**Kick-off: rotary servo motor with vacuum chuck for the wafer pre-aligner**

The pre-aligner needs a servo motor that carries its own small vacuum chuck. An arm lays a 200 or 300 mm wafer on it; the motor turns the wafer past an edge sensor and stops the notch at a set angle. A second station will take off the wafer support and bolt a turntable to the output. We need 300 motors a year.

**Targets**
- 1.8 N m continuous at 4 rev/s, turning endlessly. Our driver gives 2.0 A a phase and 35 V between lines.
- Angle resolved to 1 arc second and known at power-on without moving.
- Wafer held with 30 N at 60 kPa below room pressure, without slip at 50 rad/s².
- Edge of a 300 mm wafer wobbles 0.2 mm a turn at most.
- Output takes 600 N thrust at standstill, wafer support off.
- Beyond 26 mm from the axis, 50 mm free under the wafer for the loader's fork.
- Plan 185 x 150 mm, sockets and turning parts included; mass 2.8 kg.
- Clean-room air, 0 to 40 °C, wiped with isopropanol. Winding below 130 °C.

**Fixed by the machine**
- Wafer plane 117.5 mm above the mounting plate.
- Plate: four M6 on a 128 mm circle; two 4 mm dowels at (32, 50) and (-32, -50).
- Rotary union below, turning with the shaft: 30 mm pilot, 3 mm long; three M3 on a 36 mm circle; 4 x 2.5 mm hose.
- Home sensor's beam 63 mm from the axis, 41.4 mm above the plate.
- Driver: BiSS C over RS-422, 5 V. Plugs: four ways at 4.2 mm pitch, eight at 3.0 mm.

**Cost:** 1,200 euros a unit, tooling spread over three years.

**Shop:** we turn, mill, grind and assemble in a clean room. Regular suppliers cast, extrude, mould, stamp, cut gears, bend sheet, wind coils, plate, and make circuit boards.

**Design reasoning**

## What the wafer asks, and what the turntable asks

A 300 mm wafer weighs 0.128 kg, so its inertia is ½ × 0.128 × 0.15² = 0.00144 kg m². At 50 rad/s² it needs only 0.07 N m. The turntable sets the motor's size: 1.8 N m and 600 N of thrust. The wafer sets the precision, the vacuum and the height.

The fork needs 50 mm under a wafer at 117.5 mm, so nothing beyond 26 mm from the axis may stand higher than 67.5 mm. That calls for a flat motor with a slim column on it.

## Keeping the motor flat

| Question | Chosen | Rejected | Why it loses |
|---|---|---|---|
| Drive | Motor directly on the shaft | Small motor with 10:1 gearbox | One arc minute of backlash is 60 arc seconds, against a target of 1 |
| Bearing | One crossed roller bearing, 30 x 55 x 10 | Two angular contact bearings, 30 x 55 x 13 | 16 mm taller; free height falls from 61 to 45 mm |
| Stator | 24 loose teeth, wound singly | One-piece ring, wound by needle | A 2 mm needle lane in place of a 0.4 mm gap costs 0.8 mm a side, more than a 0.68 mm wire layer |
| Levelling | Three pads, lapped at assembly | Tight tolerances throughout | The column's top alone, 0.03 out over 26 mm, gives 0.35 mm over a 300 mm wafer |
| Body | Aluminium, machined | Steel, machined | The base alone would add 0.7 kg and take the unit to 3.1 kg |

Cost settles two of these as well. One small die stamps every tooth, where a full ring needs a die for a 96 mm blank. A die-cast body would spread its tool over 900 units and still need its fits machined.

## Two newton metres from 2 A

I take 24 slots and 20 poles, for a winding factor of 0.93. Each tooth carries 66 turns of 0.63 mm wire, and eight coils in series make a phase. The gap then sees 24 × 2 × 66 × 2 A = 6,336 A. With about 1.05 T peak over a 16 mm core, the force is 0.93 × 6,336 × 1.05/√2 × 0.016 = 70 N. At 30 mm radius that is 2.1 N m, an estimate to be tested. Without the ten turns of the outer layer it would be 1.78 N m, under the target.

At 5 rev/s and 2 N m the lines need √3 × (10.5 + 2.8) = 23 V before inductance. At 1.4 ohms a phase the copper loses 3 × 2² × 1.4 = 17 W cold, and about 1.3 times that, 22 W, at 100 °C. It leaves through the housing, spacer ring and base.

The magnets are flat underneath and sit on 20 flats of a steel rotor. The air gap is 0.5 mm.

The housing is shrunk over the teeth, at least 0.09 mm tight if the core keeps its drawn 96.09 mm. Aluminium outgrows steel by about 0.0011 mm per kelvin on 96 mm, so the grip is gone near 100 °C. Beyond that a film of epoxy carries the torque, at 42 N over 4,000 mm².

## Thrust through a 10 mm bearing

Thrust runs from the hub through the rotor's shoulder into the bearing, then into a steel clamp ring below it. Eight M3 screws hold that ring, 75 N each at 600 N. The bearing's seat is 9.8 mm deep for a 10 mm ring, so the clamp presses the bearing and not the base.

## Knowing the angle without moving

An incremental encoder must turn to find its zero, possibly with a wafer on. I buy an absolute reflective kit with 21 bits, which is 0.62 arc seconds. Its 80 mm glass disc sits under the bearing, in a chamber of the base, bonded to a ring of ferritic stainless steel that grows nearly as glass does. The read head slides outward past the disc, so it can be changed from below. A bent strip on the hub gives the machine its home signal; its tip runs 41.0 to 41.8 mm above the plate.

## Vacuum up the middle

The union's hose passes through the 19 mm bore to an elbow inside the column, which is windowed for access. From there the passage is drilled: up the column's wall, outward in the head flange, up the chuck's side post and inward to four joined grooves. The narrowest drilling is 1.5 mm. O-rings of 1 mm cord in 0.75 mm glands seal both joints, and screws plug the cross drillings.

If vacuum reaches the grooves only, about 580 mm² × 0.06 MPa = 35 N holds the wafer. If it spreads under the lands too, it is 76 N. At an assumed friction of 0.2 and 14 mm mean radius, 35 N passes 0.10 N m.

## Making 300 a year

| Pieces | Material | Process | What it asks |
|---|---|---|---|
| Base | Aluminium 6061-T6 | Milled from plate, nickel | Round pocket corners |
| Spacer ring, housing | Aluminium 6061-T6 | Turned, nickel | Fits cut in one chucking |
| Rotor, outer clamp ring | Steel C45 | Turned, nickel; rotor journal ground | Lead-in chamfers |
| Inner clamp ring | Stainless 430 | Turned, spigot ground | Spigot and disc land in one chucking |
| Hub, column | Stainless 303 | Turned; column's windows milled | 2.5 mm window corners |
| Head flange, chuck | Aluminium 6061-T6 | Turned, drilled; chuck also milled and lapped | Straight drillings |
| Levelling pads | Steel C45 | Laser-cut, ground in sets | Flat outline |
| Core segments | Electrical steel M270-35A | Stamped, interlocked, coated | One outline throughout |
| Tooth insulators | PBT-GF30 | Moulded | Flat parting, draft |
| Coils | Enamelled copper | Wound on the loose tooth | Cheeks to hold the layers |
| Box, lid, bottom cover | Steel DC01 | Laser-cut, nickel; box and lid bent | Holes clear of bends |
| Home flag | Stainless 304 | Laser-cut, bent | Close bends |
| Boards; roof liner; labels | FR4; aramid paper; polyester | Etched; cut from sheet | Flat outlines |

Bought: bearing, encoder kit, magnets, connectors, elbow, O-rings, plugs, pins, standoffs, clinch nuts, screws, the earth washer and wire.

## Building it from both sides

1. Clamp the bearing into the base from below and set the spacer ring on top.
2. Insulate and wind the teeth, set them round a mandrel, solder the star board, and shrink on the lined housing. Screw this stator down.
3. Glue the magnets to the rotor and lower it on a mandrel, against their pull.
4. From below, fit the inner clamp ring with its disc, then the read head.
5. Fit the connector box, board and lid, then the bottom cover.
6. Fit hub, flag, pads, column, head flange and chuck. Lap the pads until the chuck runs level: 0.01 mm off one pad moves a 300 mm wafer by 0.11 mm across.

## Check against the brief

| Target | Verdict |
|---|---|
| 1.8 N m at 4 rev/s, 2.0 A, 35 V | To be tested; estimates 2.1 N m, and 23 V at 5 rev/s before inductance |
| Turning endlessly | Met: no end stop, and the hose turns with the shaft |
| 1 arc second, absolute | Met: 0.62 |
| 30 N hold | Met: 35 N from the grooves alone |
| No slip at 50 rad/s² | To be tested; 0.10 against 0.07 N m, friction assumed |
| Wobble 0.2 mm | To be tested after lapping |
| 600 N thrust | Met: 0.44 × 600 = 264 N on a bearing rated 8.36 kN static, 75 N a clamp screw against 2.3 kN at yield in A2-70 |
| Turntable on the output | Met for its seat: 24 mm bore and three M3 on a 37 mm circle in the hub; it must clear the flag and the hub screws' 4 mm heads |
| Wafer plane 117.5 mm | Met: 53.5 to the hub's top + 1 + 41 + 11 + 11 mm, less what lapping takes |
| Plate, union, home beam, driver and plugs | Met for holes, pilot (30 mm, with 3.5 mm free for the union's 3) and pitches, and the strip's tip crosses the beam; RS-422 not shown, as the read head's lines are single-ended and the interface board must make the pairs, with a transceiver that isn't in the model yet |
| 50 mm free beyond 26 mm | Met: 61 mm over the flag's screws; head 23.5 mm in radius |
| 185 x 150 mm | Met: 166 x 134, with the flag's sweep and the sockets |
| 2.8 kg | Met: 2.4 kg |
| Winding below 130 °C | To be tested at 2 A in 40 °C air; the plate's share of the 22 W has to be worked out |
| Clean room, 0 to 40 °C, isopropanol | To be tested; sealed bearing, and most metal outside is plated or stainless, but the head flange and chuck are bare aluminium, and the pads and hub screws are only blackened; the first two must be anodised, the others made of stainless |
| 1,200 euros | Not costed, so pieces and tools must be quoted; served by the small tooth die, the uncast body and the sheet-metal box |

Weak spots that stay open:
- The motor can give some twenty times the torque that the wafer's worst-case grip passes. The driver must cap the ramp at 60 rad/s² with a wafer on, stops included; the machine's builders have yet to agree.
- Two registers centre the stator, and their play and tolerances add up to nearly 0.2 mm. The air gap may fall to about 0.3 mm on one side, so a mandrel in the bearing must centre the stator while it is screwed down.
- Above 100 °C the core depends on its epoxy, whose grade must hold at 130 °C; the core's diameter needs a tolerance.
- Only 0.9 mm of metal parts the motor leads' window from the encoder chamber; the base's drawing must set a least wall.

design.py (build123d, millimetres) builds the pieces and their assembly, and ends with product, the parts list, where each made piece names the folder of its shop programs. Its other words: bodies: what moves as one, the first standing still; joins: how the copies of a body hold; joints: a tree, each at 0 in the pose drawn; after: joints that move first; order: each copy with the way it comes from, and how far; show: about six seconds of the product at work; stands: false if it is held, hung or bolted down; mounted: what a wall, door or bench holds; along: threaded on before the wire is fixed; part_of: the larger machine; in_place: wound, tied or threaded where it sits; carries: the load of its use; yearly: how many are made in a year; spec: the ratings, loads, sizes and flows of such a product; harnesses: wires and cables with their ends, holds and runs, cut to length; tolerances: datums, sizes and fits that matter, by piece. Part 1 of 2:

FILE: design.py
"""Flat direct-drive servo motor (20 poles, 24 slots, 2 N m at 5 rev/s) with a vacuum wafer chuck."""
from math import cos, radians, sin, tan

from build123d import *


# Threads: pitch, clearance hole, counterbore, cap head, hexagon key
PITCH = {2: 0.4, 2.5: 0.45, 3: 0.5, 4: 0.7, 5: 0.8}
CLEAR = {2.5: 2.9, 3: 3.4, 4: 4.5}
COUNTERBORE = {2.5: 5, 3: 6}
CAP = {2.5: 4.5, 3: 5.5, 4: 7}
KEY = {2.5: 2, 3: 2.5, 4: 3}
DRILL_POINT, REAM_STOCK, REAM_ROOM = 140, 0.2, 1
EDGE, LEAD_IN, PLAY = 0.4, 0.5, 0.04

# Base
BASE_W, BASE_H, BASE_CORNER = 112, 22, 4
MOUNT_CIRCLE, MOUNT_D = 128, 7  # four M6 bolts of the machine
DOWEL_HOLES, DOWEL_D, DOWEL_DEPTH = [(32, 50), (-32, -50)], 4, 6  # for two ISO 8734 pins of the machine
RECESS_D, RING_Z = 114, 18.5
PILOT_D, PILOT_PLAY = 97, 0.08
MOAT_OD, MOAT_ID, MOAT_Z, SHELF_Z = 94, 70, 16.5, 19.5  # room for the coil ends
CAVITY_D, LIP_D, LIP_T, BOSS_D = 82.6, 47, 2.5, 60
COVER_D, COVER_T, COVER_SEAT_D, COVER_SEAT = 106, 0.91, 107, 2.8
COVER_CIRCLE = 95
WELL_ANGLE, WELL_R, WELL_TOP = 22.5, 43, 15.3  # place of the read head, walled off from the winding
BAY, WELL, POCKET_R = (15, 28), (15, 16), 3.5  # pockets in which its ears and body slide clear of the disc
SUMP_D, SUMP_R, SUMP_Z = 11.5, (MOAT_OD + MOAT_ID) / 4, 12.7  # where the motor leads turn
LEAD_Y, LEAD_Z, LEAD_WINDOW, LEAD_DEPTHS = 17, 13.3, (14, 8), (15, 9)  # they pass the motor's and the encoder's plug
TAP_DEPTH, EARTH_DEPTH = 8, 6.5  # the earth screw's hole ends short of the ring's recess

# Crossed roller bearing 30 x 55 x 10 and its clamp rings
BEARING_D, BEARING_OD, BEARING_B, BEARING_Z = 30, 55, 10, 11.5
RACE_D, RACE_V, RACE_GAP = 42.1, 2.7, 0.5
PINCH = 0.2  # the seat is this much shallower than the ring, which may come 0.1 narrow
CAVITY_Z, LIP_Z = BEARING_Z + PINCH, BEARING_Z + BEARING_B
OUTER_CLAMP_D, OUTER_CLAMP_T, OUTER_CIRCLE, OUTER_SCREWS, OUTER_SINK = 72, 5, 64, 8, 3.2
TROUGH_ID, TROUGH_H = 39.6, 1.5  # catches what oil passes the bearing's seal
SHOULDER_D, INNER_SPIGOT, INNER_CIRCLE, INNER_SCREWS = 37, 2.5, 24.5, 6
# the inner ring's neck carries the bore out through the cover; narrow gaps above and below the disc shut the encoder in
NECK_D, NECK_Z, NECK_H, SEAL_GAP = 42, 0.5, 7.5, 0.5
UNION_D, UNION_DEPTH, UNION_CIRCLE, UNION_THREAD = 30, 6, 36, 4.5  # pilot and three M3 for the machine's rotary union
OUTER_CLAMP_Z, INNER_CLAMP_T = BEARING_Z - OUTER_CLAMP_T, BEARING_Z - NECK_Z

# Spacer ring and housing
BODY_D, RING_H, HOUSING_H, OPENING_D = 110, 6, 22.5, 65.5
TIE_CIRCLE, TIE_SINK = 102, 3.3
REGISTER_D, REGISTER_H, LIP_GAP, ROOF_T, LINER_T = 107.5, 2.5, 0.2, 1.5, 0.25
HOUSING_Z = RING_Z + RING_H

# Stator of single teeth, each wound before they are set in a ring
SLOTS, CORE_OD, CORE_BORE, CORE_H, CORE_Z, SHRINK = 24, 96, 60, 16, 24.7, 0.09
SHOE_X, YOKE_X, TOOTH_W, SHOE_W, NIB_D, NIB_R = 31.2, 45.4, 4, 5.9, 1, 46.9
SLOT_COAT, COIL_END, COIL_GAP = 0.2, 2.8, 0.4
COIL_IN, COIL_OUT, EYE_W, EYE_R = SHOE_X + SLOT_COAT, YOKE_X - SLOT_COAT, TOOTH_W + 2 * SLOT_COAT, 0.7
INSULATOR_T, CHEEK_T, CHEEK_H, CHEEK_WIDTHS = 0.8, 0.9, 4, (7.6, 11.4)
# 8 coils a phase, in layers of 20, 19, 17 and 10 turns, 0.68 over the enamel; they give 2.1 N m at 2 A
TURNS, AMPS, WIRE_D, COIL_LEAD_X, COIL_LEAD_Y = 66, 2, 0.63, 43.5, 3.3
STAR_OD, STAR_ID, BOARD_T, LEAD_HOLE = 93, 71, 1.6, 0.9
STAR_Z = CORE_Z - CHEEK_H - BOARD_T
PILOT_TOP = CORE_Z - 0.3  # the base's pilot is a shoulder under the core

# Rotor
HUB_D, HUB_Z, HUB_H = 64, 48, 5.5
POLES, MAGNET_T, MAGNET_W, GLUE_T, AIR_GAP = 20, 2.5, 8.2, 0.05, 0.5
BORE_D, SPIGOT_D, SPIGOT_H, RIM_T, STOP_D = 19, 24, 2.5, 2.5, 57
DRUM_D = CORE_BORE - 2 * (AIR_GAP + MAGNET_T + GLUE_T)  # across the flats, one for each magnet
ROTOR_Z = BEARING_Z + INNER_SPIGOT + 0.3
ROTOR_H = HUB_Z - ROTOR_Z

# Reflective absolute encoder; its head reads from 1 to 2 above the disc
DISC_D, DISC_BORE, DISC_T, DISC_Z, DISC_GAP = 80, 42.4, 1, 4.8, 1.5
LAND_D, LAND_T = 54, 1.3  # the flange that the disc is bonded to
READER_IN, READER_OUT, READER_W, READER_H = 36.5, 45, 12, 7
EAR_T, EAR_W, EAR_X, EAR_Y = 2, 5.5, 43, 10
READER_Z = DISC_Z + DISC_T + DISC_GAP

# Home flag: x of its root, two drops and tip; how far its two lower levels lie under the root
FLAG_T, FLAG_R, FLAG_X, FLAG_DROP = 0.76, 0.8, (25, 38, 58, 67), (4.5, 12.5)
FLAG_W, FLAG_ROOT, FLAG_SCREW_X, FLAG_SCREW_Y = 6, (8, 13), 28.5, 3.2

# Column; its +x is the side of the vacuum passage
SPINDLE_ANGLE = -49
FOOT_D, FOOT_T, FOOT_GAP, FOOT_CIRCLE = 44, 3.5, 1, 37
NOTCH_W, PAD_W, PAD_T = 10, 9.4, 3
COLUMN_D, COLUMN_H, WINDOW_R = 26, 41, 2.5
CROSS_WINDOW, LOW_WINDOW, TALL_WINDOW = (10, 5.5, 34.5), (14, 5.5, 21), (14, 4, 38)  # width, sill, top
WINDOW_FLOOR = 2  # how near to the axis the low and the tall window are cut
HOSE_BORE, HOSE_DEPTH, PIN_D, PIN_H = 8.5, 12, 8, 4
PORT_Z, PORT_FACE_D, PORT_THREAD, PORT_DEPTH = 25, 8.5, 4.6, 6  # M5 pneumatic port
PORT_X = CROSS_WINDOW[0] / 2 + 0.3
PASSAGE_D, FINE_D, RISER_X, POST_PASSAGE_X, OUTLET_X = 2, 1.5, 9.5, 18.5, 12.5
GLAND_D, GLAND_H = 5, 0.75  # for O-ring 3 x 1
NECK_SCREWS = [(1, -8.5), (1, 8.5)]  # off centre, so that the flange fits one way
COLUMN_Z = HUB_Z + HUB_H + FOOT_GAP

# Head flange and chuck
HEAD_D, COLLAR_D, COLLAR_H, FLANGE_H, NECK_SINK = 47, 25, 4, 11, 4
HEAD_CIRCLE, CHUCK_SCREW_ANGLE = 40, 27
CHUCK_H, PLATE_T, POST_X, CHUCK_SINK = 11, 3.5, 15.5, 2.8
GROOVE_RADII, GROOVE_W, GROOVE_H = (20.5, 15, 9.5, 4), 2, 0.3  # suction grooves, cut short at the screws
CHUCK_PINS, CHUCK_PIN_D, CHUCK_PIN_L, PIN_TIGHT, PIN_SLIP = [(20, -5), (20, 5)], 2.5, 6, -0.02, 0.03
FLANGE_PLUG_Z, CHUCK_PLUG_Z = (COLLAR_H + FLANGE_H) / 2, CHUCK_H - PLATE_T / 2
FLANGE_THREAD, CHUCK_THREAD = 5.3, 4.2
FLANGE_CROSS, CHUCK_CROSS = (HEAD_D / 2 - x + 1.5 for x in (RISER_X, OUTLET_X))
PLUG_X = HEAD_D / 2 - 0.1
FLANGE_Z = COLUMN_Z + COLUMN_H
CHUCK_Z = FLANGE_Z + FLANGE_H

# Connector box; x from the base's side, z from the box's underside
BOX_L, BOX_W, BOX_H, BOX_Z = 96, 28.5, 25.5, 5
BOX_T, LID_T, BEND_R = 1.52, 0.91, 0.8
RELIEF, SEAM = 1.6, 1  # the corners are open where two bends meet
TRAY_W, TRAY_H = BOX_W - LID_T, BOX_H - LID_T
BEND = BEND_R + BOX_T
LID_SCREW_X, LID_SCREW_Y, LID_SCREW_Z, LID_HOLE = 5, 41, 10, 3.8
TAB_W, TAB_H, NUT_HOLE, NUT_H = 7.2, 15, 4.4, 3.4
TAB_Y = LID_SCREW_Y - TAB_W / 2
BOX_HOLES, EARTH_HOLE, LUG_T, WASHER_T = [(-28, 10.5), (28, 10.5)], (-34, 13.5), 0.8, 1  # y and z
BOX_WINDOW, BOX_WINDOW_Z, BACK_GAP = (14, 7), 10.5, 0.5
BOARD_X, BOARD_W, BOARD_L, STANDOFF_H, STANDOFF_D = 3, 22.5, 74, 5, 4.2
BOARD_SCREW, BOARD_HOLE, EARTH_PAD = (7.5, 0.5), 3.2, (11, -26.3)
# Headers, screwed through their flanges to the box: x of the mouth, y of the middle, width, places of the pins
POWER_Y, SIGNAL_Y = -20, 22.5
POWER = dict(mouth=42.5, y=POWER_Y, w=20, pins=[(16, POWER_Y + 4.2 * (i - 1.5)) for i in range(4)])
SIGNAL = dict(mouth=38.5, y=SIGNAL_Y, w=15, pins=[(x, SIGNAL_Y + 3 * (i - 1.5)) for i in range(4) for x in (13.5, 16.5)])
HEADER_X, HEADER_EAR, HEADER_EAR_T, RAMP_W, RAMP_H = 18, 6, 2, 3.4, 1.4
PIN_HOLE, HEADER_PLAY, HEADER_Z = 1.1, 0.5, STANDOFF_H + BOARD_T
SHROUD_X, SHROUD_H, SHROUD_Z = BOARD_X + BOARD_W + HEADER_PLAY, 13, 3  # it hangs over the board's edge; z of its middle above the board

# Blank labels: length, height
LABEL_T, LABEL_TOP = 0.2, 45.2
RATING_LABEL, NAME_LABEL, TEST_LABEL = (52, 20), (38, 12), (12.5, 8)
RATING_ANGLE, NAME_ANGLES, TEST_ANGLE = -90, (-37, 90), -130

UP = (Align.CENTER, Align.CENTER, Align.MIN)
DOWN = (Align.CENTER, Align.CENTER, Align.MAX)
OUTWARD = (Align.MIN, Align.CENTER, Align.MIN)


def polar(r, angle):
    return r * cos(radians(angle)), r * sin(radians(angle))


def circle_of(d, count, start=0):
    return [polar(d / 2, start + 360 * i / count) for i in range(count)]


def at(points, z):
    return [(x, y, z) for x, y in points]


# Hole patterns
MOUNT_HOLES = circle_of(MOUNT_CIRCLE, 4, 45)
TIE_HOLES = circle_of(TIE_CIRCLE, 4)
COVER_HOLES = circle_of(COVER_CIRCLE, 4, 45)
OUTER_HOLES = circle_of(OUTER_CIRCLE, OUTER_SCREWS)
INNER_HOLES = circle_of(INNER_CIRCLE, INNER_SCREWS)
UNION_HOLES = circle_of(UNION_CIRCLE, 3, 30)
READER_HOLES = [tuple(Vector(EAR_X, y).rotate(Axis.Z, WELL_ANGLE))[:2] for y in (-EAR_Y, EAR_Y)]
*SIDE_HOLES, EARTH_TAP = [(y, BOX_Z + z) for y, z in (*BOX_HOLES, EARTH_HOLE)]
LEAD_WINDOWS = list(zip((-LEAD_Y, LEAD_Y), LEAD_DEPTHS))
HUB_HOLES = circle_of(FOOT_CIRCLE, 3, SPINDLE_ANGLE + 60)
PAD_HOLES = circle_of(FOOT_CIRCLE, 3, SPINDLE_ANGLE)
FOOT_HOLES = circle_of(FOOT_CIRCLE, 3)
FLAG_HOLES = [(FLAG_SCREW_X, -FLAG_SCREW_Y), (FLAG_SCREW_X, FLAG_SCREW_Y)]
CHUCK_HOLES = [polar(HEAD_CIRCLE / 2, a) for a in (-CHUCK_SCREW_ANGLE, CHUCK_SCREW_ANGLE)]
JIG_HOLES = circle_of(HEAD_CIRCLE, 3, 60)
TOP_HOLES = [(LID_SCREW_X, -LID_SCREW_Y), (LID_SCREW_X, LID_SCREW_Y)]
TAB_HOLES = [(-LID_SCREW_Y, LID_SCREW_Z), (LID_SCREW_Y, LID_SCREW_Z)]
HEADER_SCREWS = [(HEADER_X + HEADER_EAR / 2, h["y"] + side * (h["w"] + HEADER_EAR) / 2) for h in (POWER, SIGNAL) for side in (-1, 1)]
STANDOFFS = [*HEADER_SCREWS, BOARD_SCREW]

# Half sections of the turned pieces, anticlockwise: diameter, z, chamfer
RING_SECTION = [
    (PILOT_D, 0, EDGE), (BODY_D, 0, EDGE), (BODY_D, RING_H - LIP_GAP, EDGE), (REGISTER_D - PLAY, RING_H - LIP_GAP, 0),
    (REGISTER_D - PLAY, RING_H + REGISTER_H, EDGE), (PILOT_D, RING_H + REGISTER_H, EDGE)]
LEDGE_Z = CORE_Z + CORE_H - HOUSING_Z
HOUSING_SECTION = [
    (REGISTER_D, 0, EDGE), (BODY_D, 0, EDGE), (BODY_D, HOUSING_H, LEAD_IN), (OPENING_D, HOUSING_H, EDGE),
    (OPENING_D, HOUSING_H - ROOF_T, 0), (MOAT_OD, HOUSING_H - ROOF_T, 0), (MOAT_OD, LEDGE_Z, 0),
    (CORE_OD, LEDGE_Z, 0), (CORE_OD, REGISTER_H, LEAD_IN), (REGISTER_D, REGISTER_H, 0)]
JOURNAL_H, DRUM_Z = LIP_Z - ROTOR_Z, CORE_Z - ROTOR_Z
ROTOR_SECTION = [
    (BORE_D, 0, EDGE), (BEARING_D, 0, LEAD_IN), (BEARING_D, JOURNAL_H, 0), (SHOULDER_D, JOURNAL_H, 0),
    (SHOULDER_D, DRUM_Z, 0), (DRUM_D + 1, DRUM_Z, 0), (DRUM_D + 1, DRUM_Z + CORE_H, 0), (STOP_D, DRUM_Z + CORE_H, 0),
    (STOP_D, ROTOR_H - RIM_T, 0), (HUB_D, ROTOR_H - RIM_T, EDGE), (HUB_D, ROTOR_H, LEAD_IN),
    (SPIGOT_D - PLAY, ROTOR_H, 0), (SPIGOT_D - PLAY, ROTOR_H + SPIGOT_H, EDGE), (BORE_D, ROTOR_H + SPIGOT_H, EDGE)]
STEP_Z = NECK_Z + NECK_H + SEAL_GAP - OUTER_CLAMP_Z
OUTER_CLAMP_SECTION = [
    (NECK_D + 2 * SEAL_GAP, 0, EDGE), (OUTER_CLAMP_D, 0, EDGE), (OUTER_CLAMP_D, OUTER_CLAMP_T, EDGE), (LIP_D + 2 * SEAL_GAP, OUTER_CLAMP_T, 0),
    (LIP_D, OUTER_CLAMP_T - SEAL_GAP, 0), (SHOULDER_D + 2 * SEAL_GAP, OUTER_CLAMP_T - SEAL_GAP, 0),
    (SHOULDER_D + 2 * SEAL_GAP, STEP_Z, EDGE), (NECK_D + 2 * SEAL_GAP, STEP_Z, 0)]
LAND_Z = DISC_Z - NECK_Z
INNER_CLAMP_SECTION = [
    (UNION_D, 0, EDGE), (NECK_D, 0, EDGE), (NECK_D, LAND_Z - LAND_T, 0), (LAND_D, LAND_Z - LAND_T, EDGE), (LAND_D, LAND_Z, 0),
    (NECK_D, LAND_Z, 0), (NECK_D, NECK_H, EDGE), (SHOULDER_D, NECK_H, 0), (SHOULDER_D, INNER_CLAMP_T, EDGE),
    (BEARING_D, INNER_CLAMP_T, 0), (BEARING_D, INNER_CLAMP_T + INNER_SPIGOT, EDGE), (BORE_D, INNER_CLAMP_T + INNER_SPIGOT, EDGE),
    (BORE_D, UNION_DEPTH, EDGE), (UNION_D, UNION_DEPTH, 0)]
HUB_SECTION = [(SPIGOT_D, 0, LEAD_IN), (HUB_D, 0, LEAD_IN), (HUB_D, HUB_H, LEAD_IN), (SPIGOT_D, HUB_H, LEAD_IN)]
COLUMN_END = -FOOT_GAP - SPIGOT_H
COLUMN_SECTION = [
    (0, COLUMN_END, 0), (SPIGOT_D - PLAY, COLUMN_END, EDGE), (SPIGOT_D - PLAY, 0, 0), (FOOT_D, 0, EDGE),
    (FOOT_D, FOOT_T, EDGE), (COLUMN_D, FOOT_T, 0), (COLUMN_D, COLUMN_H, EDGE), (PIN_D - PLAY, COLUMN_H, 0),
    (PIN_D - PLAY, COLUMN_H + PIN_H, EDGE), (0, COLUMN_H + PIN_H, 0)]
FLANGE_SECTION = [
    (PIN_D, 0, LEAD_IN), (COLLAR_D, 0, EDGE), (COLLAR_D, COLLAR_H, 0), (HEAD_D, COLLAR_H, EDGE),
    (HEAD_D, FLANGE_H, EDGE), (PIN_D, FLANGE_H, EDGE)]
CHUCK_SECTION = [(0, 0, 0), (HEAD_D, 0, EDGE), (HEAD_D, CHUCK_H, EDGE), (0, CHUCK_H, 0)]


# ---- Shared features ----

def turned(section):
    with BuildPart() as body:
        with BuildSketch(Plane.XZ) as half:
            Polygon(*[(d / 2, z) for d, z, _ in section], align=None)
            for d, z, size in section:
                if size:
                    chamfer(half.vertices().sort_by_distance((d / 2, z, 0))[0], size)
        revolve(axis=Axis.Z)
    return body.part


def drilled(d, depth):
    """A blind hole with its drill point, from z = 0 down."""
    point = d / 2 / tan(radians(DRILL_POINT / 2))
    return turned([(0, -depth - point, 0), (d, -depth, 0), (d, 0, 0), (0, 0, 0)])


def tapped(size, depth):
    """A blind thread, drilled two pitches deeper."""
    with BuildPart() as hole:
        add(drilled(size - PITCH[size], depth + 2 * PITCH[size]))
        Cylinder(size / 2, depth, align=DOWN)
    return hole.part


def reamed(d, depth, over=0):
    """A blind dowel hole, drilled a little deeper."""
    with BuildPart() as hole:
        add(drilled(d - REAM_STOCK, depth + REAM_ROOM))
        Cylinder((d + over) / 2, depth, align=DOWN)
    return hole.part


def folded(points, thickness, radius):
    """The section of a sheet that is bent along this middle line."""
    with BuildSketch() as section:
        with BuildLine():
            FilletPolyline(*points, radius=radius + thickness / 2)
        trace(line_width=thickness)
    return section.sketch


def from_below(points, z):
    return [Location(p, (180, 0, 0)) for p in at(points, z)]


def from_side(points, x):
    return [Location((x, y, z), (0, 90, 0)) for y, z in points]


# ---- Motor ----

def make_base():
    with BuildPart() as base:
        Box(BASE_W, BASE_W, BASE_H, align=UP)
        chamfer(base.edges().filter_by(Axis.Z), BASE_CORNER)
        chamfer(base.edges().filter_by(Plane.XY), EDGE)
        with Locations((0, 0, RING_Z)):
            Cylinder(RECESS_D / 2, BASE_H, align=UP, mode=Mode.SUBTRACT)
        Cylinder((PILOT_D - PILOT_PLAY) / 2, PILOT_TOP, align=UP)
        with Locations((0, 0, LIP_Z + LIP_T)):
            Cylinder(MOAT_OD / 2, BASE_H, align=UP, mode=Mode.SUBTRACT)
        for inside, floor in ((BOSS_D, SHELF_Z), (MOAT_ID, MOAT_Z)):
            with BuildSketch(Plane.XY.offset(floor)):
                Circle(MOAT_OD / 2)
                Circle(inside / 2, mode=Mode.SUBTRACT)
            extrude(amount=BASE_H, mode=Mode.SUBTRACT)
        for d, depth in ((COVER_SEAT_D, COVER_SEAT), (CAVITY_D, CAVITY_Z), (BEARING_OD, LIP_Z), (LIP_D, PILOT_TOP)):
            Cylinder(d / 2, depth, align=UP, mode=Mode.SUBTRACT)
        for d, z in ((PILOT_D - PILOT_PLAY, PILOT_TOP), (BEARING_OD, CAVITY_Z)):
            chamfer(base.edges().sort_by_distance((0, d / 2, z))[0], EDGE)
        for size, depth in ((BAY, CAVITY_Z), (WELL, WELL_TOP)):
            with BuildSketch(), PolarLocations(WELL_R, 1, WELL_ANGLE):
                RectangleRounded(*size, POCKET_R)
            extrude(amount=depth, mode=Mode.SUBTRACT)
        with Locations((*polar(SUMP_R, -WELL_ANGLE), SUMP_Z)):
            Cylinder(SUMP_D / 2, MOAT_Z - SUMP_Z, align=UP, mode=Mode.SUBTRACT)
        with Locations(*at(MOUNT_HOLES, BASE_H)):
            Hole(MOUNT_D / 2)
        with Locations(*from_below(DOWEL_HOLES, 0)):
            add(reamed(DOWEL_D, DOWEL_DEPTH), mode=Mode.SUBTRACT)
        with Locations(*at(TIE_HOLES, RING_Z), *from_below(COVER_HOLES, COVER_SEAT), *from_side(SIDE_HOLES, BASE_W / 2)):
            add(tapped(3, TAP_DEPTH), mode=Mode.SUBTRACT)
        with Locations(*from_side([EARTH_TAP], BASE_W / 2)):
            add(tapped(3, EARTH_DEPTH), mode=Mode.SUBTRACT)
        with Locations(*from_below(OUTER_HOLES, CAVITY_Z)):
            Cylinder(3 / 2, SHELF_Z - CAVITY_Z, align=DOWN, mode=Mode.SUBTRACT)
        with Locations(*from_below(READER_HOLES, CAVITY_Z)):
            Cylinder(2.5 / 2, MOAT_Z - CAVITY_Z, align=DOWN, mode=Mode.SUBTRACT)
        for y, depth in LEAD_WINDOWS:
            with BuildSketch(Plane.YZ.offset(BASE_W / 2)), Locations((y, LEAD_Z)):
                RectangleRounded(*LEAD_WINDOW, POCKET_R)
            extrude(amount=-depth, mode=Mode.SUBTRACT)
    return base.part


def make_spacer_ring():
    with BuildPart() as ring:
        add(turned(RING_SECTION))
        with Locations(*TIE_HOLES):
            Hole(CLEAR[3] / 2)
    return ring.part


def make_housing():
    with BuildPart() as housing:
        add(turned(HOUSING_SECTION))
        with Locations(*at(TIE_HOLES, HOUSING_H)):
            CounterBoreHole(CLEAR[3] / 2, COUNTERBORE[3] / 2, TIE_SINK)
    return housing.part


def make_roof_liner():
    with BuildPart() as liner:
        Cylinder(MOAT_OD / 2 - LEAD_IN, LINER_T, align=UP)
        Hole(OPENING_D / 2)
    return liner.part


def make_core_segment():
    """One tooth along +x with its share of the yoke; a nib on one side sits in the next segment's groove."""
    half = 180 / SLOTS
    with BuildPart() as segment:
        with BuildSketch():
            Polygon((0, 0), polar(CORE_OD, -half), polar(CORE_OD, half), align=None)
            Circle((CORE_OD + SHRINK) / 2, mode=Mode.INTERSECT)
            Rectangle(2 * YOKE_X, CORE_OD, mode=Mode.SUBTRACT)
            for length, width in ((YOKE_X, TOOTH_W), (SHOE_X, SHOE_W)):
                Rectangle(length, width, align=(Align.MIN, Align.CENTER))
            Circle(CORE_BORE / 2, mode=Mode.SUBTRACT)
            with Locations(polar(NIB_R, half)):
                Circle(NIB_D / 2)
            with Locations(polar(NIB_R, -half)):
                Circle((NIB_D + PLAY) / 2, mode=Mode.SUBTRACT)
        extrude(amount=CORE_H)
    return segment.part


def make_tooth_insulator():
    """A saddle on the tooth's end, whose two cheeks hold the layers."""
    with BuildPart() as insulator:
        with Locations((COIL_IN - CHEEK_T / 2, 0)):
            Box(COIL_OUT - COIL_IN + CHEEK_T, EYE_W, INSULATOR_T, align=OUTWARD)
        fillet(insulator.edges().filter_by(Axis.X).group_by(Axis.Z)[-1], EYE_R)
        for x, width in zip((COIL_IN - CHEEK_T / 2, COIL_OUT + CHEEK_T / 2), CHEEK_WIDTHS):
            with BuildSketch(), Locations((x, 0)):
                Rectangle(CHEEK_T, width)
            extrude(amount=CHEEK_H, taper=0.6)
    return insulator.part


def make_coil():
    """Wound on the tooth along +x, z = 0 the middle of the core; drawn as the room that its turns fill"""
    eye_h = CORE_H + 2 * INSULATOR_T
    with BuildPart() as coil:
        for x in (COIL_IN, COIL_OUT):
            width = 2 * x * tan(radians(180 / SLOTS)) - COIL_GAP
            with BuildSketch(Plane.YZ.offset(x)):
                RectangleRounded(width, eye_h + 2 * COIL_END, COIL_END)
        loft()
        with BuildSketch(Plane.YZ):
            RectangleRounded(EYE_W, eye_h, EYE_R)
        extrude(amount=COIL_OUT, mode=Mode.SUBTRACT)
        with Locations(*[(COIL_LEAD_X, y, -CORE_H / 2) for y in (-COIL_LEAD_Y, COIL_LEAD_Y)]):  # start and finish
            Cylinder(WIRE_D / 2, CORE_Z - STAR_Z + 0.8, align=DOWN)
    return coil.part


def make_star_board():
    with BuildPart() as board:
        with BuildSketch():
            Circle(STAR_OD / 2)
            Circle(STAR_ID / 2, mode=Mode.SUBTRACT)
            with PolarLocations(COIL_LEAD_X, SLOTS), GridLocations(0, 2 * COIL_LEAD_Y, 1, 2):
                Circle(LEAD_HOLE / 2, mode=Mode.SUBTRACT)
        extrude(amount=BOARD_T)
    return board.part


def make_rotor():
    with BuildPart() as rotor:
        add(turned(ROTOR_SECTION))
        with BuildSketch(Plane.XY.offset(DRUM_Z)):
            Circle(STOP_D / 2)
            RegularPolygon(DRUM_D / 2, POLES, major_radius=False, rotation=180 / POLES, mode=Mode.SUBTRACT)
        extrude(amount=CORE_H, mode=Mode.SUBTRACT)
        with Locations(*at(HUB_HOLES, ROTOR_H)):
            add(tapped(4, TAP_DEPTH), mode=Mode.SUBTRACT)
        with Locations(*from_below(INNER_HOLES, 0)):
            add(tapped(2.5, TAP_DEPTH), mode=Mode.SUBTRACT)
    return rotor.part


def make_outer_clamp():
    with BuildPart() as ring:
        add(turned(OUTER_CLAMP_SECTION))
        with Locations(*from_below(OUTER_HOLES, 0)):
            CounterBoreHole(CLEAR[3] / 2, COUNTERBORE[3] / 2, OUTER_SINK)
        with BuildSketch(Plane.XY.offset(OUTER_CLAMP_T)):
            Circle(LIP_D / 2)
            Circle(TROUGH_ID / 2, mode=Mode.SUBTRACT)
        extrude(amount=-TROUGH_H, mode=Mode.SUBTRACT)
    return ring.part


def make_inner_clamp():
    with BuildPart() as ring:
        add(turned(INNER_CLAMP_SECTION))
        with Locations(*INNER_HOLES):
            Hole(CLEAR[2.5] / 2)
        with Locations(*from_below(UNION_HOLES, 0)):
            add(tapped(3, UNION_THREAD), mode=Mode.SUBTRACT)
    return ring.part


def make_bottom_cover():
    with BuildPart() as cover:
        Cylinder(COVER_D / 2, COVER_T, align=UP)
        Hole(NECK_D / 2 + SEAL_GAP)
        with Locations(*COVER_HOLES):
            Hole(CLEAR[3] / 2)
    return cover.part


def make_label(length, height):
    """Bent round the housing, its middle on +x and its upper edge at z = 0."""
    arc = length / radians(BODY_D + LABEL_T) * 2
    with BuildPart() as label:
        with BuildSketch(Plane.XZ.rotated((0, 0, -arc / 2))), Locations((BODY_D / 2, 0)):
            Rectangle(LABEL_T, height, align=(Align.MIN, Align.MAX))
        revolve(axis=Axis.Z, revolution_arc=arc)
    return label.part


# ---- Spindle ----

def make_hub():
    with BuildPart() as hub:
        add(turned(HUB_SECTION))
        for holes, d in ((HUB_HOLES, CLEAR[4]), (PAD_HOLES, 3), (FLAG_HOLES, 2.5)):
            with Locations(*holes):
                Hole(d / 2)
    return hub.part


def make_flag():
    root, first, second, tip = FLAG_X
    high, middle, low = (FLAG_T / 2 - drop for drop in (0, *FLAG_DROP))
    line = [(root, high), (first, high), (first, middle), (second, middle), (second, low), (tip, low)]
    with BuildPart() as flag:
        extrude(Plane.XZ * folded(line, FLAG_T, FLAG_R), FLAG_W / 2, both=True)
        with Locations((root, 0)):
            Box(*FLAG_ROOT, FLAG_T, align=OUTWARD)
        with Locations(*FLAG_HOLES):
            Hole(CLEAR[2.5] / 2)
    return flag.part


def make_pad():
    """Its hole is the origin; the outer end follows the rim of the column's foot. Each is lapped at assembly until the chuck runs level."""
    with BuildPart() as pad:
        with BuildSketch():
            Circle(PAD_W / 2)
            Rectangle(PAD_W, PAD_W, align=(Align.MIN, Align.CENTER))
            with Locations((-FOOT_CIRCLE / 2, 0)):
                Circle(FOOT_D / 2, mode=Mode.INTERSECT)
            Circle(CLEAR[3] / 2, mode=Mode.SUBTRACT)
        extrude(amount=PAD_T)
    return pad.part


def make_column():
    with BuildPart() as column:
        add(turned(COLUMN_SECTION))
        # three pockets for the pads, three notches for the hub's screws
        for start, depth in ((0, PAD_T - FOOT_GAP), (60, FOOT_T)):
            with BuildSketch(), PolarLocations(FOOT_CIRCLE / 2 + NOTCH_W / 2, 3, start):
                SlotCenterToCenter(NOTCH_W, NOTCH_W)
            extrude(amount=depth, mode=Mode.SUBTRACT)
        with Locations(*FOOT_HOLES):
            Hole(CLEAR[3] / 2)
        # one window right through; the low and the tall one open into it
        for (width, sill, top), plane, depth in (
                (CROSS_WINDOW, Plane.XZ.offset(-COLUMN_D / 2), COLUMN_D),
                (LOW_WINDOW, Plane.YZ.offset(WINDOW_FLOOR), COLUMN_D / 2),
                (TALL_WINDOW, Plane.YZ.offset(-WINDOW_FLOOR), -COLUMN_D / 2)):
            with BuildSketch(plane), Locations((0, (sill + top) / 2)):
                RectangleRounded(width, top - sill, WINDOW_R)
            extrude(amount=depth, mode=Mode.SUBTRACT)
        with Locations(*from_below([(0, 0)], COLUMN_END)):  # a funnel leads the hose in from the rotor's bore
            CounterSinkHole(HOSE_BORE / 2, BORE_D / 2, HOSE_DEPTH, counter_sink_angle=90)
        with Locations(Location((PORT_X, 0, PORT_Z), (0, -90, 0))):
            Cylinder(PORT_FACE_D / 2, 1, align=UP, mode=Mode.SUBTRACT)
            Cylinder(5 / 2, PORT_THREAD, align=DOWN, mode=Mode.SUBTRACT)
            Cylinder((5 - PITCH[5]) / 2, PORT_DEPTH, align=DOWN, mode=Mode.SUBTRACT)
        with Locations((RISER_X, 0, COLUMN_H)):
            CounterBoreHole(PASSAGE_D / 2, GLAND_D / 2, GLAND_H, COLUMN_H - PORT_Z)
        with Locations(*at(NECK_SCREWS, COLUMN_H)):
            Cylinder(3 / 2, COLUMN_H - CROSS_WINDOW[2] + 1, align=DOWN, mode=Mode.SUBTRACT)
    return column.part


def make_head_flange():
    with BuildPart() as flange:
        add(turned(FLANGE_SECTION))
        with Locations(*at(NECK_SCREWS, FLANGE_H)):
            CounterBoreHole(CLEAR[3] / 2, COUNTERBORE[3] / 2, NECK_SINK)
        with Locations(*CHUCK_HOLES, *JIG_HOLES):
            Hole(2.5 / 2)
        with Locations(*at(CHUCK_PINS, FLANGE_H)):
            add(reamed(CHUCK_PIN_D, CHUCK_PIN_L / 2, PIN_TIGHT), mode=Mode.SUBTRACT)
        # vacuum: up from the column, outward, and up to the chuck's post
        with Locations((RISER_X, 0, 0), (POST_PASSAGE_X, 0, FLANGE_PLUG_Z)):
            Cylinder(PASSAGE_D / 2, FLANGE_PLUG_Z, align=UP, mode=Mode.SUBTRACT)
        with Locations(*from_side([(0, FLANGE_PLUG_Z)], HEAD_D / 2)):
            add(drilled(4 - PITCH[4], FLANGE_CROSS), mode=Mode.SUBTRACT)
            Cylinder(4 / 2, FLANGE_THREAD, align=DOWN, mode=Mode.SUBTRACT)
        with Locations((POST_PASSAGE_X, 0, FLANGE_H)):
            Cylinder(GLAND_D / 2, GLAND_H, align=DOWN, mode=Mode.SUBTRACT)
    return flange.part


def make_chuck():
    with BuildPart() as chuck:
        add(turned(CHUCK_SECTION))
        with Locations((POST_X - HEAD_D, 0)):  # the plate overhangs a post at one side
            Box(HEAD_D, HEAD_D + 1, CHUCK_H - PLATE_T, align=OUTWARD, mode=Mode.SUBTRACT)
        with BuildSketch(Plane.XY.offset(CHUCK_H)):
            for r in GROOVE_RADII:
                with BuildSketch(mode=Mode.PRIVATE) as ring:
                    Circle(r)
                    with Locations((OUTLET_X, 0)):
                        Rectangle(HEAD_D, HEAD_D, align=(Align.MIN, Align.CENTER), mode=Mode.SUBTRACT)
                offset(ring.sketch, GROOVE_W / 2, mode=Mode.ADD)
                offset(ring.sketch, -GROOVE_W / 2, mode=Mode.SUBTRACT)
            SlotCenterPoint(((OUTLET_X + r) / 2, 0), (OUTLET_X, 0), GROOVE_W)
        extrude(amount=-GROOVE_H, mode=Mode.SUBTRACT)
        with Locations(*from_below(CHUCK_PINS, 0)):
            add(reamed(CHUCK_PIN_D, CHUCK_PIN_L / 2 + LEAD_IN, PIN_SLIP), mode=Mode.SUBTRACT)
        with Locations(*at(CHUCK_HOLES, CHUCK_H)):
            CounterBoreHole(CLEAR[2.5] / 2, COUNTERBORE[2.5] / 2, CHUCK_SINK)
        # vacuum: up the post, inward in the plate, and up into the grooves
        with Locations((POST_PASSAGE_X, 0, 0), (OUTLET_X, 0, CHUCK_PLUG_Z)):
            Cylinder(FINE_D / 2, CHUCK_PLUG_Z, align=UP, mode=Mode.SUBTRACT)
        with Locations(*from_side([(0, CHUCK_PLUG_Z)], HEAD_D / 2)):
            add(drilled(2 - PITCH[2], CHUCK_CROSS), mode=Mode.SUBTRACT)
            Cylinder(2 / 2, CHUCK_THREAD, align=DOWN, mode=Mode.SUBTRACT)
    return chuck.part


# ---- Connector box ----

def make_box():
    half, flat_w = BOX_T / 2, TRAY_W - 2 * BEND
    end, front, top = BOX_L / 2 - half, TRAY_W - half, TRAY_H - half
    with BuildPart() as box:
        # one half: floor and back wall, front tab, root of the end wall, end wall and top tab
        for plane, line, length in (
                (Plane.XZ, [(TRAY_W - SEAM / 2, half), (half, half), (half, TRAY_H - BEND)], BEND + SEAM - BOX_L / 2),
                (Plane.YZ.offset(BEND + SEAM), [(0, half), (end, half), (end, TAB_H)], flat_w - SEAM),
                (Plane.YZ, [(end, BEND + SEAM), (end, top), (TAB_Y, top)], TRAY_W - SEAM)):
            extrude(plane * folded(line, BOX_T, BEND_R), length, dir=plane.z_dir)
        with Locations((TRAY_W - BEND, TAB_Y - RELIEF)):
            Box(BEND, BOX_L / 2, BOX_T, align=Align.MIN, mode=Mode.SUBTRACT)
        with Locations((TRAY_W - BEND - SEAM, TAB_Y - RELIEF)):
            Box(SEAM, RELIEF, BOX_T, align=Align.MIN, mode=Mode.SUBTRACT)
        with Locations((0, 0, BEND + SEAM)):  # the back wall closes up to the end wall and the lid
            for y, z in ((BOX_L / 2 - BOX_T - BACK_GAP, TRAY_H - BEND), (TAB_Y - BACK_GAP, TRAY_H - BACK_GAP)):
                Box(BOX_T, y, z - BEND - SEAM, align=Align.MIN)
        with BuildSketch(Plane.YZ), Locations((LEAD_Y, BOX_WINDOW_Z)):
            SlotOverall(*BOX_WINDOW)
        extrude(amount=BOX_T, mode=Mode.SUBTRACT)
        line = [(TRAY_W / 2, half), (front, half), (front, TAB_H)]
        extrude(Plane.XZ.offset(-LID_SCREW_Y) * folded(line, BOX_T, BEND_R), TAB_W / 2, both=True)
        mirror(about=Plane.XZ)
        for places, d in ((from_side([*BOX_HOLES, EARTH_HOLE], half), CLEAR[3]), (at(STANDOFFS, half), STANDOFF_D),
                          (at(TOP_HOLES, top) + from_side(TAB_HOLES, front), NUT_HOLE)):
            with Locations(*places):
                Cylinder(d / 2, BOX_T + 1, mode=Mode.SUBTRACT)
    return box.part


def make_lid():
    half = LID_T / 2
    with BuildPart() as lid:
        line = [(0, BOX_H - half), (BOX_W - half, BOX_H - half), (BOX_W - half, 0)]
        extrude(Plane.XZ * folded(line, LID_T, BEND_R), BOX_L / 2, both=True)
        with Locations(*at(TOP_HOLES, BOX_H), *from_side(TAB_HOLES, BOX_W)):
            Hole(LID_HOLE / 2, LID_T)
        with BuildSketch(Plane.YZ.offset(BOX_W)):
            for header in (POWER, SIGNAL):
                with Locations((header["y"], HEADER_Z + SHROUD_Z)):
                    Rectangle(header["w"] + 2 * HEADER_PLAY, SHROUD_H + 2 * HEADER_PLAY)
                    Rectangle(RAMP_W + 2 * HEADER_PLAY, SHROUD_H / 2 + RAMP_H + HEADER_PLAY, align=(Align.CENTER, Align.MIN))
        extrude(amount=-LID_T, mode=Mode.SUBTRACT)
    return lid.part


def make_interface_board():
    with BuildPart() as board:
        with Locations((BOARD_X, 0)):
            Box(BOARD_W, BOARD_L, BOARD_T, align=OUTWARD)
        for holes, d in ((STANDOFFS, BOARD_HOLE), (POWER["pins"] + SIGNAL["pins"], PIN_HOLE)):
            with Locations(*holes):
                Hole(d / 2)
    return board.part


# ---- Bought parts ----

def make_header(mouth, y, w, pins):
    """A right-angle header with screw flanges, z = 0 the top of the board; without its contact cells"""
    pin, wall, deep, row_pitch = 0.9, 1.2, 8, 3
    bottom, top = SHROUD_Z - SHROUD_H / 2, SHROUD_Z + SHROUD_H / 2
    rows = sorted({x for x, _ in pins}, reverse=True)
    with BuildPart() as header:
        with Locations((HEADER_X, y)):
            Box(SHROUD_X - HEADER_X, w, top, align=OUTWARD)
            Box(HEADER_EAR, w + 2 * HEADER_EAR, HEADER_EAR_T, align=OUTWARD)
        with Locations((SHROUD_X, y, bottom)):
            Box(mouth - SHROUD_X, w, SHROUD_H, align=OUTWARD)
        with Locations(*HEADER_SCREWS):
            Hole(CLEAR[3] / 2)
        with BuildSketch(Plane.XZ.offset(-y)):  # ramp for the plug's latch
            Polygon((mouth - 6, top), (mouth - 3, top), (mouth - 6, top + RAMP_H), align=None)
        extrude(amount=RAMP_W / 2, both=True)
        with Locations((mouth - deep, y, bottom + wall)):
            Box(deep, w - 2 * wall, SHROUD_H - 2 * wall, align=OUTWARD, mode=Mode.SUBTRACT)
        with Locations((mouth - deep, y + w / 4, bottom + wall)):  # polarising rib
            Box(deep, wall, wall, align=OUTWARD)
        for x, pin_y in pins:
            z = SHROUD_Z + row_pitch * (rows.index(x) - (len(rows) - 1) / 2)
            with Locations((x, pin_y, z)):
                Cylinder(pin / 2, z + BOARD_T + 1, align=DOWN)
            with Locations((x - 0.5, pin_y, z - 0.5)):
                Box(mouth - x - 1, 1, 1, align=OUTWARD)
    return header.part


def make_magnet():
    """Flat underneath, arched toward the teeth."""
    with BuildPart() as magnet:
        with BuildSketch():
            with Locations((DRUM_D / 2 + GLUE_T, 0)):
                Rectangle(2 * MAGNET_T, MAGNET_W, align=(Align.MIN, Align.CENTER))
            Circle(CORE_BORE / 2 - AIR_GAP, mode=Mode.INTERSECT)
        extrude(amount=CORE_H)
    return magnet.part


def make_bearing_outer_ring():
    """Its two halves are drawn as one, and without the two seals"""
    d, middle = RACE_D + RACE_GAP, BEARING_B / 2
    return turned([(d, 0, 0), (BEARING_OD, 0, 0.5), (BEARING_OD, BEARING_B, 0.5), (d, BEARING_B, 0),
                   (d, middle + RACE_V, 0), (d + 2 * RACE_V, middle, 0), (d, middle - RACE_V, 0)])


def make_bearing_inner_ring():
    """The row of crossed rollers is drawn as one ridge on this ring"""
    d, low, high = RACE_D - RACE_GAP, BEARING_B / 2 - RACE_V, BEARING_B / 2 + RACE_V
    return turned([(BEARING_D, 0, 0.5), (d, 0, 0), (d, low, 0), (RACE_D, low, 0), (RACE_D + 2 * RACE_V, BEARING_B / 2, 0),
                   (RACE_D, high, 0), (d, high, 0), (d, BEARING_B, 0), (BEARING_D, BEARING_B, 0.5)])


def make_encoder_disc():
    with BuildPart() as disc:
        Cylinder(DISC_D / 2, DISC_T, align=UP)
        Hole(DISC_BORE / 2)
        chamfer(disc.edges().sort_by_distance((0, DISC_BORE / 2, 0))[0], 0.2)
    return disc.part


def make_read_head():
    """Lamp and sensors look down on the disc's tracks; z = 0 is its underside."""
    with BuildPart() as head:
        with Locations((READER_IN, 0)):
            Box(READER_OUT - READER_IN, READER_W, READER_H, align=OUTWARD)
        with BuildSketch(Plane.XY.offset(CAVITY_Z - READER_Z)), Locations((EAR_X, 0)):
            SlotCenterToCenter(2 * EAR_Y, EAR_W, rotation=90)
            with GridLocations(0, 2 * EAR_Y, 1, 2):
                Circle(CLEAR[2.5] / 2, mode=Mode.SUBTRACT)
        extrude(amount=-EAR_T)
    return head.part


def make_vacuum_elbow():
    """Banjo elbow, M5 stud along -z and a barb for 4 x 2.5 hose along -x; bolt, swivel and gaskets as one"""
    body, length, barb = 8, 9, 11
    with BuildPart() as elbow:
        add(turned([(0, -3.2, 0), (5, -3.2, 0.4), (5, 0, 0), (body, 0, 0), (body, length, 0), (7, length, 0),
                    (7, length + 3, 1.2), (0, length + 3, 0)]))
        with Locations((0, 0, length + 3)):
            for turn in (0, 90):
                Box(4.4, 0.9, 1.8, rotation=(0, 0, turn), align=DOWN, mode=Mode.SUBTRACT)
        with Locations(Location((0, 0, length / 2), (0, -90, 0))):
            add(turned([(0, 0, 0), (2.8, 0, 0), (2.8, barb - 3, 0), (3.4, barb - 3, 0), (2.4, barb, 0), (0, barb, 0)]))
            Cylinder(0.9, barb, align=UP, mode=Mode.SUBTRACT)
        with Locations((0, 0, length / 2 + 1.5)):
            Cylinder(1.2, length + 1, align=DOWN, mode=Mode.SUBTRACT)
    return elbow.part


def make_o_ring():
    with BuildPart() as ring:
        Torus(2, 0.5)
    return ring.part


def screw(size, length, head, key):
    """A shank along -z under a turned head with a hexagon socket."""
    top = head[-1][1]
    with BuildPart() as body:
        add(turned([(0, -length, 0), (size, -length, 0.12 * size), *head, (0, top, 0)]))
        with BuildSketch(Plane.XY.offset(top)):
            RegularPolygon(key / 2, 6, major_radius=False)
        extrude(amount=-0.6 * key, mode=Mode.SUBTRACT)
    return body.part


def make_cap_screw(size, length):
    return screw(size, length, [(size, 0, 0), (CAP[size], 0, 0), (CAP[size], size, size / 10)], KEY[size])


def make_button_screw(length):
    return screw(3, length, [(3, 0, 0), (5.7, 0, 0), (5.7, 0.3, 0), (4.6, 1.1, 0), (2.6, 1.65, 0)], 2)


def make_set_screw(size, length):
    return screw(size, length, [(size, 0, 0)], {2: 0.9, 4: 2}[size])


def make_pan_screw(length):
    with BuildPart() as body:
        Cylinder(2.5, 2.1, align=UP)
        fillet(body.edges().sort_by(Axis.Z)[-1], 1.1)
        Cylinder(2.5 / 2, length, align=DOWN)
        with Locations((0, 0, 2.1)):
            for turn in (0, 90):
                Box(2.6, 0.6, 1.3, rotation=(0, 0, turn), align=DOWN, mode=Mode.SUBTRACT)
    return body.part


def make_chuck_pin():
    return turned([(0, 0, 0), (CHUCK_PIN_D, 0, 0.2), (CHUCK_PIN_D, CHUCK_PIN_L, 0.2), (0, CHUCK_PIN_L, 0)])


def make_spring_washer():
    with BuildPart() as washer:
        Cylinder(2.8, WASHER_T, align=UP)
        Hole(1.8)
        with Locations(Location((2.8, 0, WASHER_T / 2), (30, 0, 0))):
            Box(2.8, 0.2, 4 * WASHER_T, mode=Mode.SUBTRACT)
    return washer.part


def make_lid_nut():
    """z = 0 is the sheet's outer face; the knurled collar that clinches it is drawn on the sheet, not in it"""
    with BuildPart() as nut:
        Cylinder(NUT_HOLE / 2, BOX_T, align=DOWN)
        Cylinder(4 / 2, NUT_H, align=DOWN)
        with Locations((0, 0, -BOX_T)):
            Cylinder(4.9 / 2, 0.4, align=DOWN)
        Hole(3 / 2)
    return nut.part


def make_standoff():
    """The hexagon head that is sunk in the sheet is left out"""
    with BuildPart() as standoff:
        Cylinder(STANDOFF_D / 2, STANDOFF_H, align=UP)
        Hole(3 / 2)
    return standoff.part

SPINDLE = Rot(Z=SPINDLE_ANGLE)
BOX = Pos(BASE_W / 2, 0, BOX_Z)
HUB_TOP = HUB_Z + HUB_H

if __name__ == "__main__":
    coil, magnet, insulator, pad, o_ring = make_coil(), make_magnet(), make_tooth_insulator(), make_pad(), make_o_ring()
    name_label, standoff, flag_screw, chuck_pin = make_label(*NAME_LABEL), make_standoff(), make_pan_screw(5), make_chuck_pin()
    m25x6, m25x14, m4x12 = make_cap_screw(2.5, 6), make_cap_screw(2.5, 14), make_cap_screw(4, 12)
    m3x5, m3x8, m3x12, m3x30 = (make_cap_screw(3, length) for length in (5, 8, 12, 30))
    segment, button, lid_nut = make_core_segment(), make_button_screw(8), make_lid_nut()
    assembly = Compound(children=[
        make_base(),  # Base-1
        Pos(Z=RING_Z) * make_spacer_ring(),  # Spacer ring-1
        Pos(Z=HOUSING_Z) * make_housing(),  # Housing-1
        *[Pos(p) * m3x30 for p in at(TIE_HOLES, HOUSING_Z + HOUSING_H - TIE_SINK)],  # Housing screw
        Pos(Z=HOUSING_Z + HOUSING_H - ROOF_T - LINER_T) * make_roof_liner(),  # Roof liner-1
        *[place * Pos(Z=CORE_Z) * segment for place in PolarLocations(0, SLOTS)],  # Stator core segment
        *[place * Pos(Z=CORE_Z) * Rot(X=180) * insulator for place in PolarLocations(0, SLOTS)],  # Tooth insulator
        *[place * Pos(Z=CORE_Z + CORE_H) * insulator for place in PolarLocations(0, SLOTS)],  # Tooth insulator
        *[place * Pos(Z=CORE_Z + CORE_H / 2) * coil for place in PolarLocations(0, SLOTS)],  # Coil
        Pos(Z=STAR_Z) * make_star_board(),  # Star board-1
        Pos(Z=BEARING_Z) * make_bearing_outer_ring(),  # Bearing outer ring-1
        Pos(Z=BEARING_Z) * make_bearing_inner_ring(),  # Bearing inner ring-1
        Pos(Z=OUTER_CLAMP_Z) * make_outer_clamp(),  # Outer clamp ring-1
        *[place * m3x8 for place in from_below(OUTER_HOLES, OUTER_CLAMP_Z + OUTER_SINK)],  # Outer clamp screw
        Pos(Z=ROTOR_Z) * make_rotor(),  # Rotor-1
        *[place * Pos(Z=CORE_Z) * magnet for place in PolarLocations(0, POLES)],  # Magnet
        Pos(Z=NECK_Z) * make_inner_clamp(),  # Inner clamp ring-1
        *[place * m25x14 for place in from_below(INNER_HOLES, NECK_Z + UNION_DEPTH)],  # Inner clamp screw
        Pos(Z=DISC_Z) * make_encoder_disc(),  # Encoder disc-1
        Pos(Z=READER_Z) * Rot(Z=WELL_ANGLE) * make_read_head(),  # Read head-1
        *[place * m25x6 for place in from_below(READER_HOLES, CAVITY_Z - EAR_T)],  # Read head screw
        Pos(Z=COVER_SEAT - COVER_T) * make_bottom_cover(),  # Bottom cover-1
        *[place * button for place in from_below(COVER_HOLES, COVER_SEAT - COVER_T)],  # Cover screw
        Pos(Z=HUB_Z) * make_hub(),  # Hub-1
        *[Pos(p) * m4x12 for p in at(HUB_HOLES, HUB_TOP)],  # Hub screw
        Pos(Z=HUB_TOP) * make_flag(),  # Home flag-1
        *[Pos(p) * flag_screw for p in at(FLAG_HOLES, HUB_TOP + FLAG_T)],  # Flag screw
        *[Pos(Z=HUB_TOP) * place * pad for place in PolarLocations(FOOT_CIRCLE / 2, 3, SPINDLE_ANGLE)],  # Levelling pad
        SPINDLE * Pos(Z=COLUMN_Z) * make_column(),  # Column-1
        *[Pos(p) * button for p in at(PAD_HOLES, COLUMN_Z + FOOT_T)],  # Column screw
        SPINDLE * Location((PORT_X, 0, COLUMN_Z + PORT_Z), (0, -90, 0)) * make_vacuum_elbow(),  # Vacuum elbow-1
        *[SPINDLE * Pos(x, 0, z - GLAND_H / 2) * o_ring for x, z in ((RISER_X, FLANGE_Z), (POST_PASSAGE_X, CHUCK_Z))],  # O-ring
        SPINDLE * Pos(Z=FLANGE_Z) * make_head_flange(),  # Head flange-1
        *[SPINDLE * Pos(p) * m3x12 for p in at(NECK_SCREWS, CHUCK_Z - NECK_SINK)],  # Flange screw
        SPINDLE * Location((PLUG_X, 0, FLANGE_Z + FLANGE_PLUG_Z), (0, 90, 0)) * make_set_screw(4, 4),  # Flange plug-1
        *[SPINDLE * Pos(p) * chuck_pin for p in at(CHUCK_PINS, CHUCK_Z - CHUCK_PIN_L / 2)],  # Chuck pin
        SPINDLE * Pos(Z=CHUCK_Z) * make_chuck(),  # Chuck-1
        *[SPINDLE * Pos(p) * m25x14 for p in at(CHUCK_HOLES, CHUCK_Z + CHUCK_H - CHUCK_SINK)],  # Chuck screw
        SPINDLE * Location((PLUG_X, 0, CHUCK_Z + CHUCK_PLUG_Z), (0, 90, 0)) * make_set_screw(2, 3),  # Chuck plug-1
        BOX * make_box(),  # Connector box-1
        *[BOX * place * m3x8 for place in from_side(BOX_HOLES, BOX_T)],  # Box screw
        BOX * Location((BOX_T + LUG_T, *EARTH_HOLE), (0, 90, 0)) * make_spring_washer(),  # Earth washer-1
        BOX * Location((BOX_T + LUG_T + WASHER_T, *EARTH_HOLE), (0, 90, 0)) * m3x8,  # Earth screw-1
        *[BOX * Pos(p) * standoff for p in at(STANDOFFS, 0)],  # Standoff
        *[BOX * Pos(p) * lid_nut for p in at(TOP_HOLES, TRAY_H)],  # Lid nut
        *[BOX * place * lid_nut for place in from_side(TAB_HOLES, TRAY_W)],  # Lid nut
        BOX * Pos(Z=STANDOFF_H) * make_interface_board(),  # Interface board-1
        BOX * Pos(*BOARD_SCREW, HEADER_Z) * m3x5,  # Board screw-1
        *[BOX * Pos(p) * m3x8 for p in at(HEADER_SCREWS, HEADER_Z + HEADER_EAR_T)],  # Header screw
        BOX * Pos(Z=HEADER_Z) * make_header(**POWER),  # Power connector-1
        BOX * Pos(Z=HEADER_Z) * make_header(**SIGNAL),  # Encoder connector-1
        BOX * make_lid(),  # Box lid-1
        *[BOX * Pos(p) * m3x5 for p in at(TOP_HOLES, BOX_H)],  # Lid screw
        *[BOX * place * m3x5 for place in from_side(TAB_HOLES, BOX_W)],  # Lid screw
        Pos(Z=LABEL_TOP) * Rot(Z=RATING_ANGLE) * make_label(*RATING_LABEL),  # Rating label-1
        *[Pos(Z=LABEL_TOP) * Rot(Z=angle) * name_label for angle in NAME_ANGLES],  # Name label
        Pos(Z=LABEL_TOP) * Rot(Z=TEST_ANGLE) * make_label(*TEST_LABEL),  # Test label-1
    ])


def copies(name, count, first=1):
    return [f"{name}-{i}" for i in range(first, first + count)]


def put(names, way, travel):
    return {"put": [names] if isinstance(names, str) else names, "from": list(way), "travel": travel}


def made(folder, material, finish):
    return {"folder": folder, "material": material, "finish": finish}


def bought(name, finish="stainless steel", **more):
    return {"bought": name, "finish": finish, **more}


def radial(angle, r=1, z=0):
    return [*polar(r, angle), z]


def fit(d, z, size, **more):
    return {"at": radial(100, d / 2, z), "size": size, **more}


def level(point, within=0.02):
    return {"at": list(point), "place": within}


def drawing(seat, register, *features):
    """Datum A is the face that the piece seats on, B the fit that centres it."""
    return {"general": "ISO 2768-fH", "datums": [list(seat), register["at"]], "features": [register, *features]}


ABOVE, BELOW, RIGHT = (0, 0, 1), (0, 0, -1), (1, 0, 0)
ALUMINIUM, STAINLESS, NICKEL = "aluminium 6061-T6", "stainless steel 303", "#968d82 satin nickel"
BEARING = "crossed roller bearing 30 x 55 x 10, split outer ring, sealed both sides, 8.36 kN"
ENCODER = "reflective optical encoder kit, glass disc 80 x 42.4 and read head, absolute 21 bit, BiSS C, 5 V 0.3 W"
COILS, MAGNETS = copies("Coil", SLOTS), copies("Magnet", POLES)
SEGMENTS, INSULATORS = copies("Stator core segment", SLOTS), copies("Tooth insulator", 2 * SLOTS)
TEETH = list(zip(SEGMENTS, INSULATORS, INSULATORS[SLOTS:], COILS))
SEAL_Z = LEAD_Z + LEAD_WINDOW[1] / 2 - 1.6  # here silicone beds the leads and shuts their windows
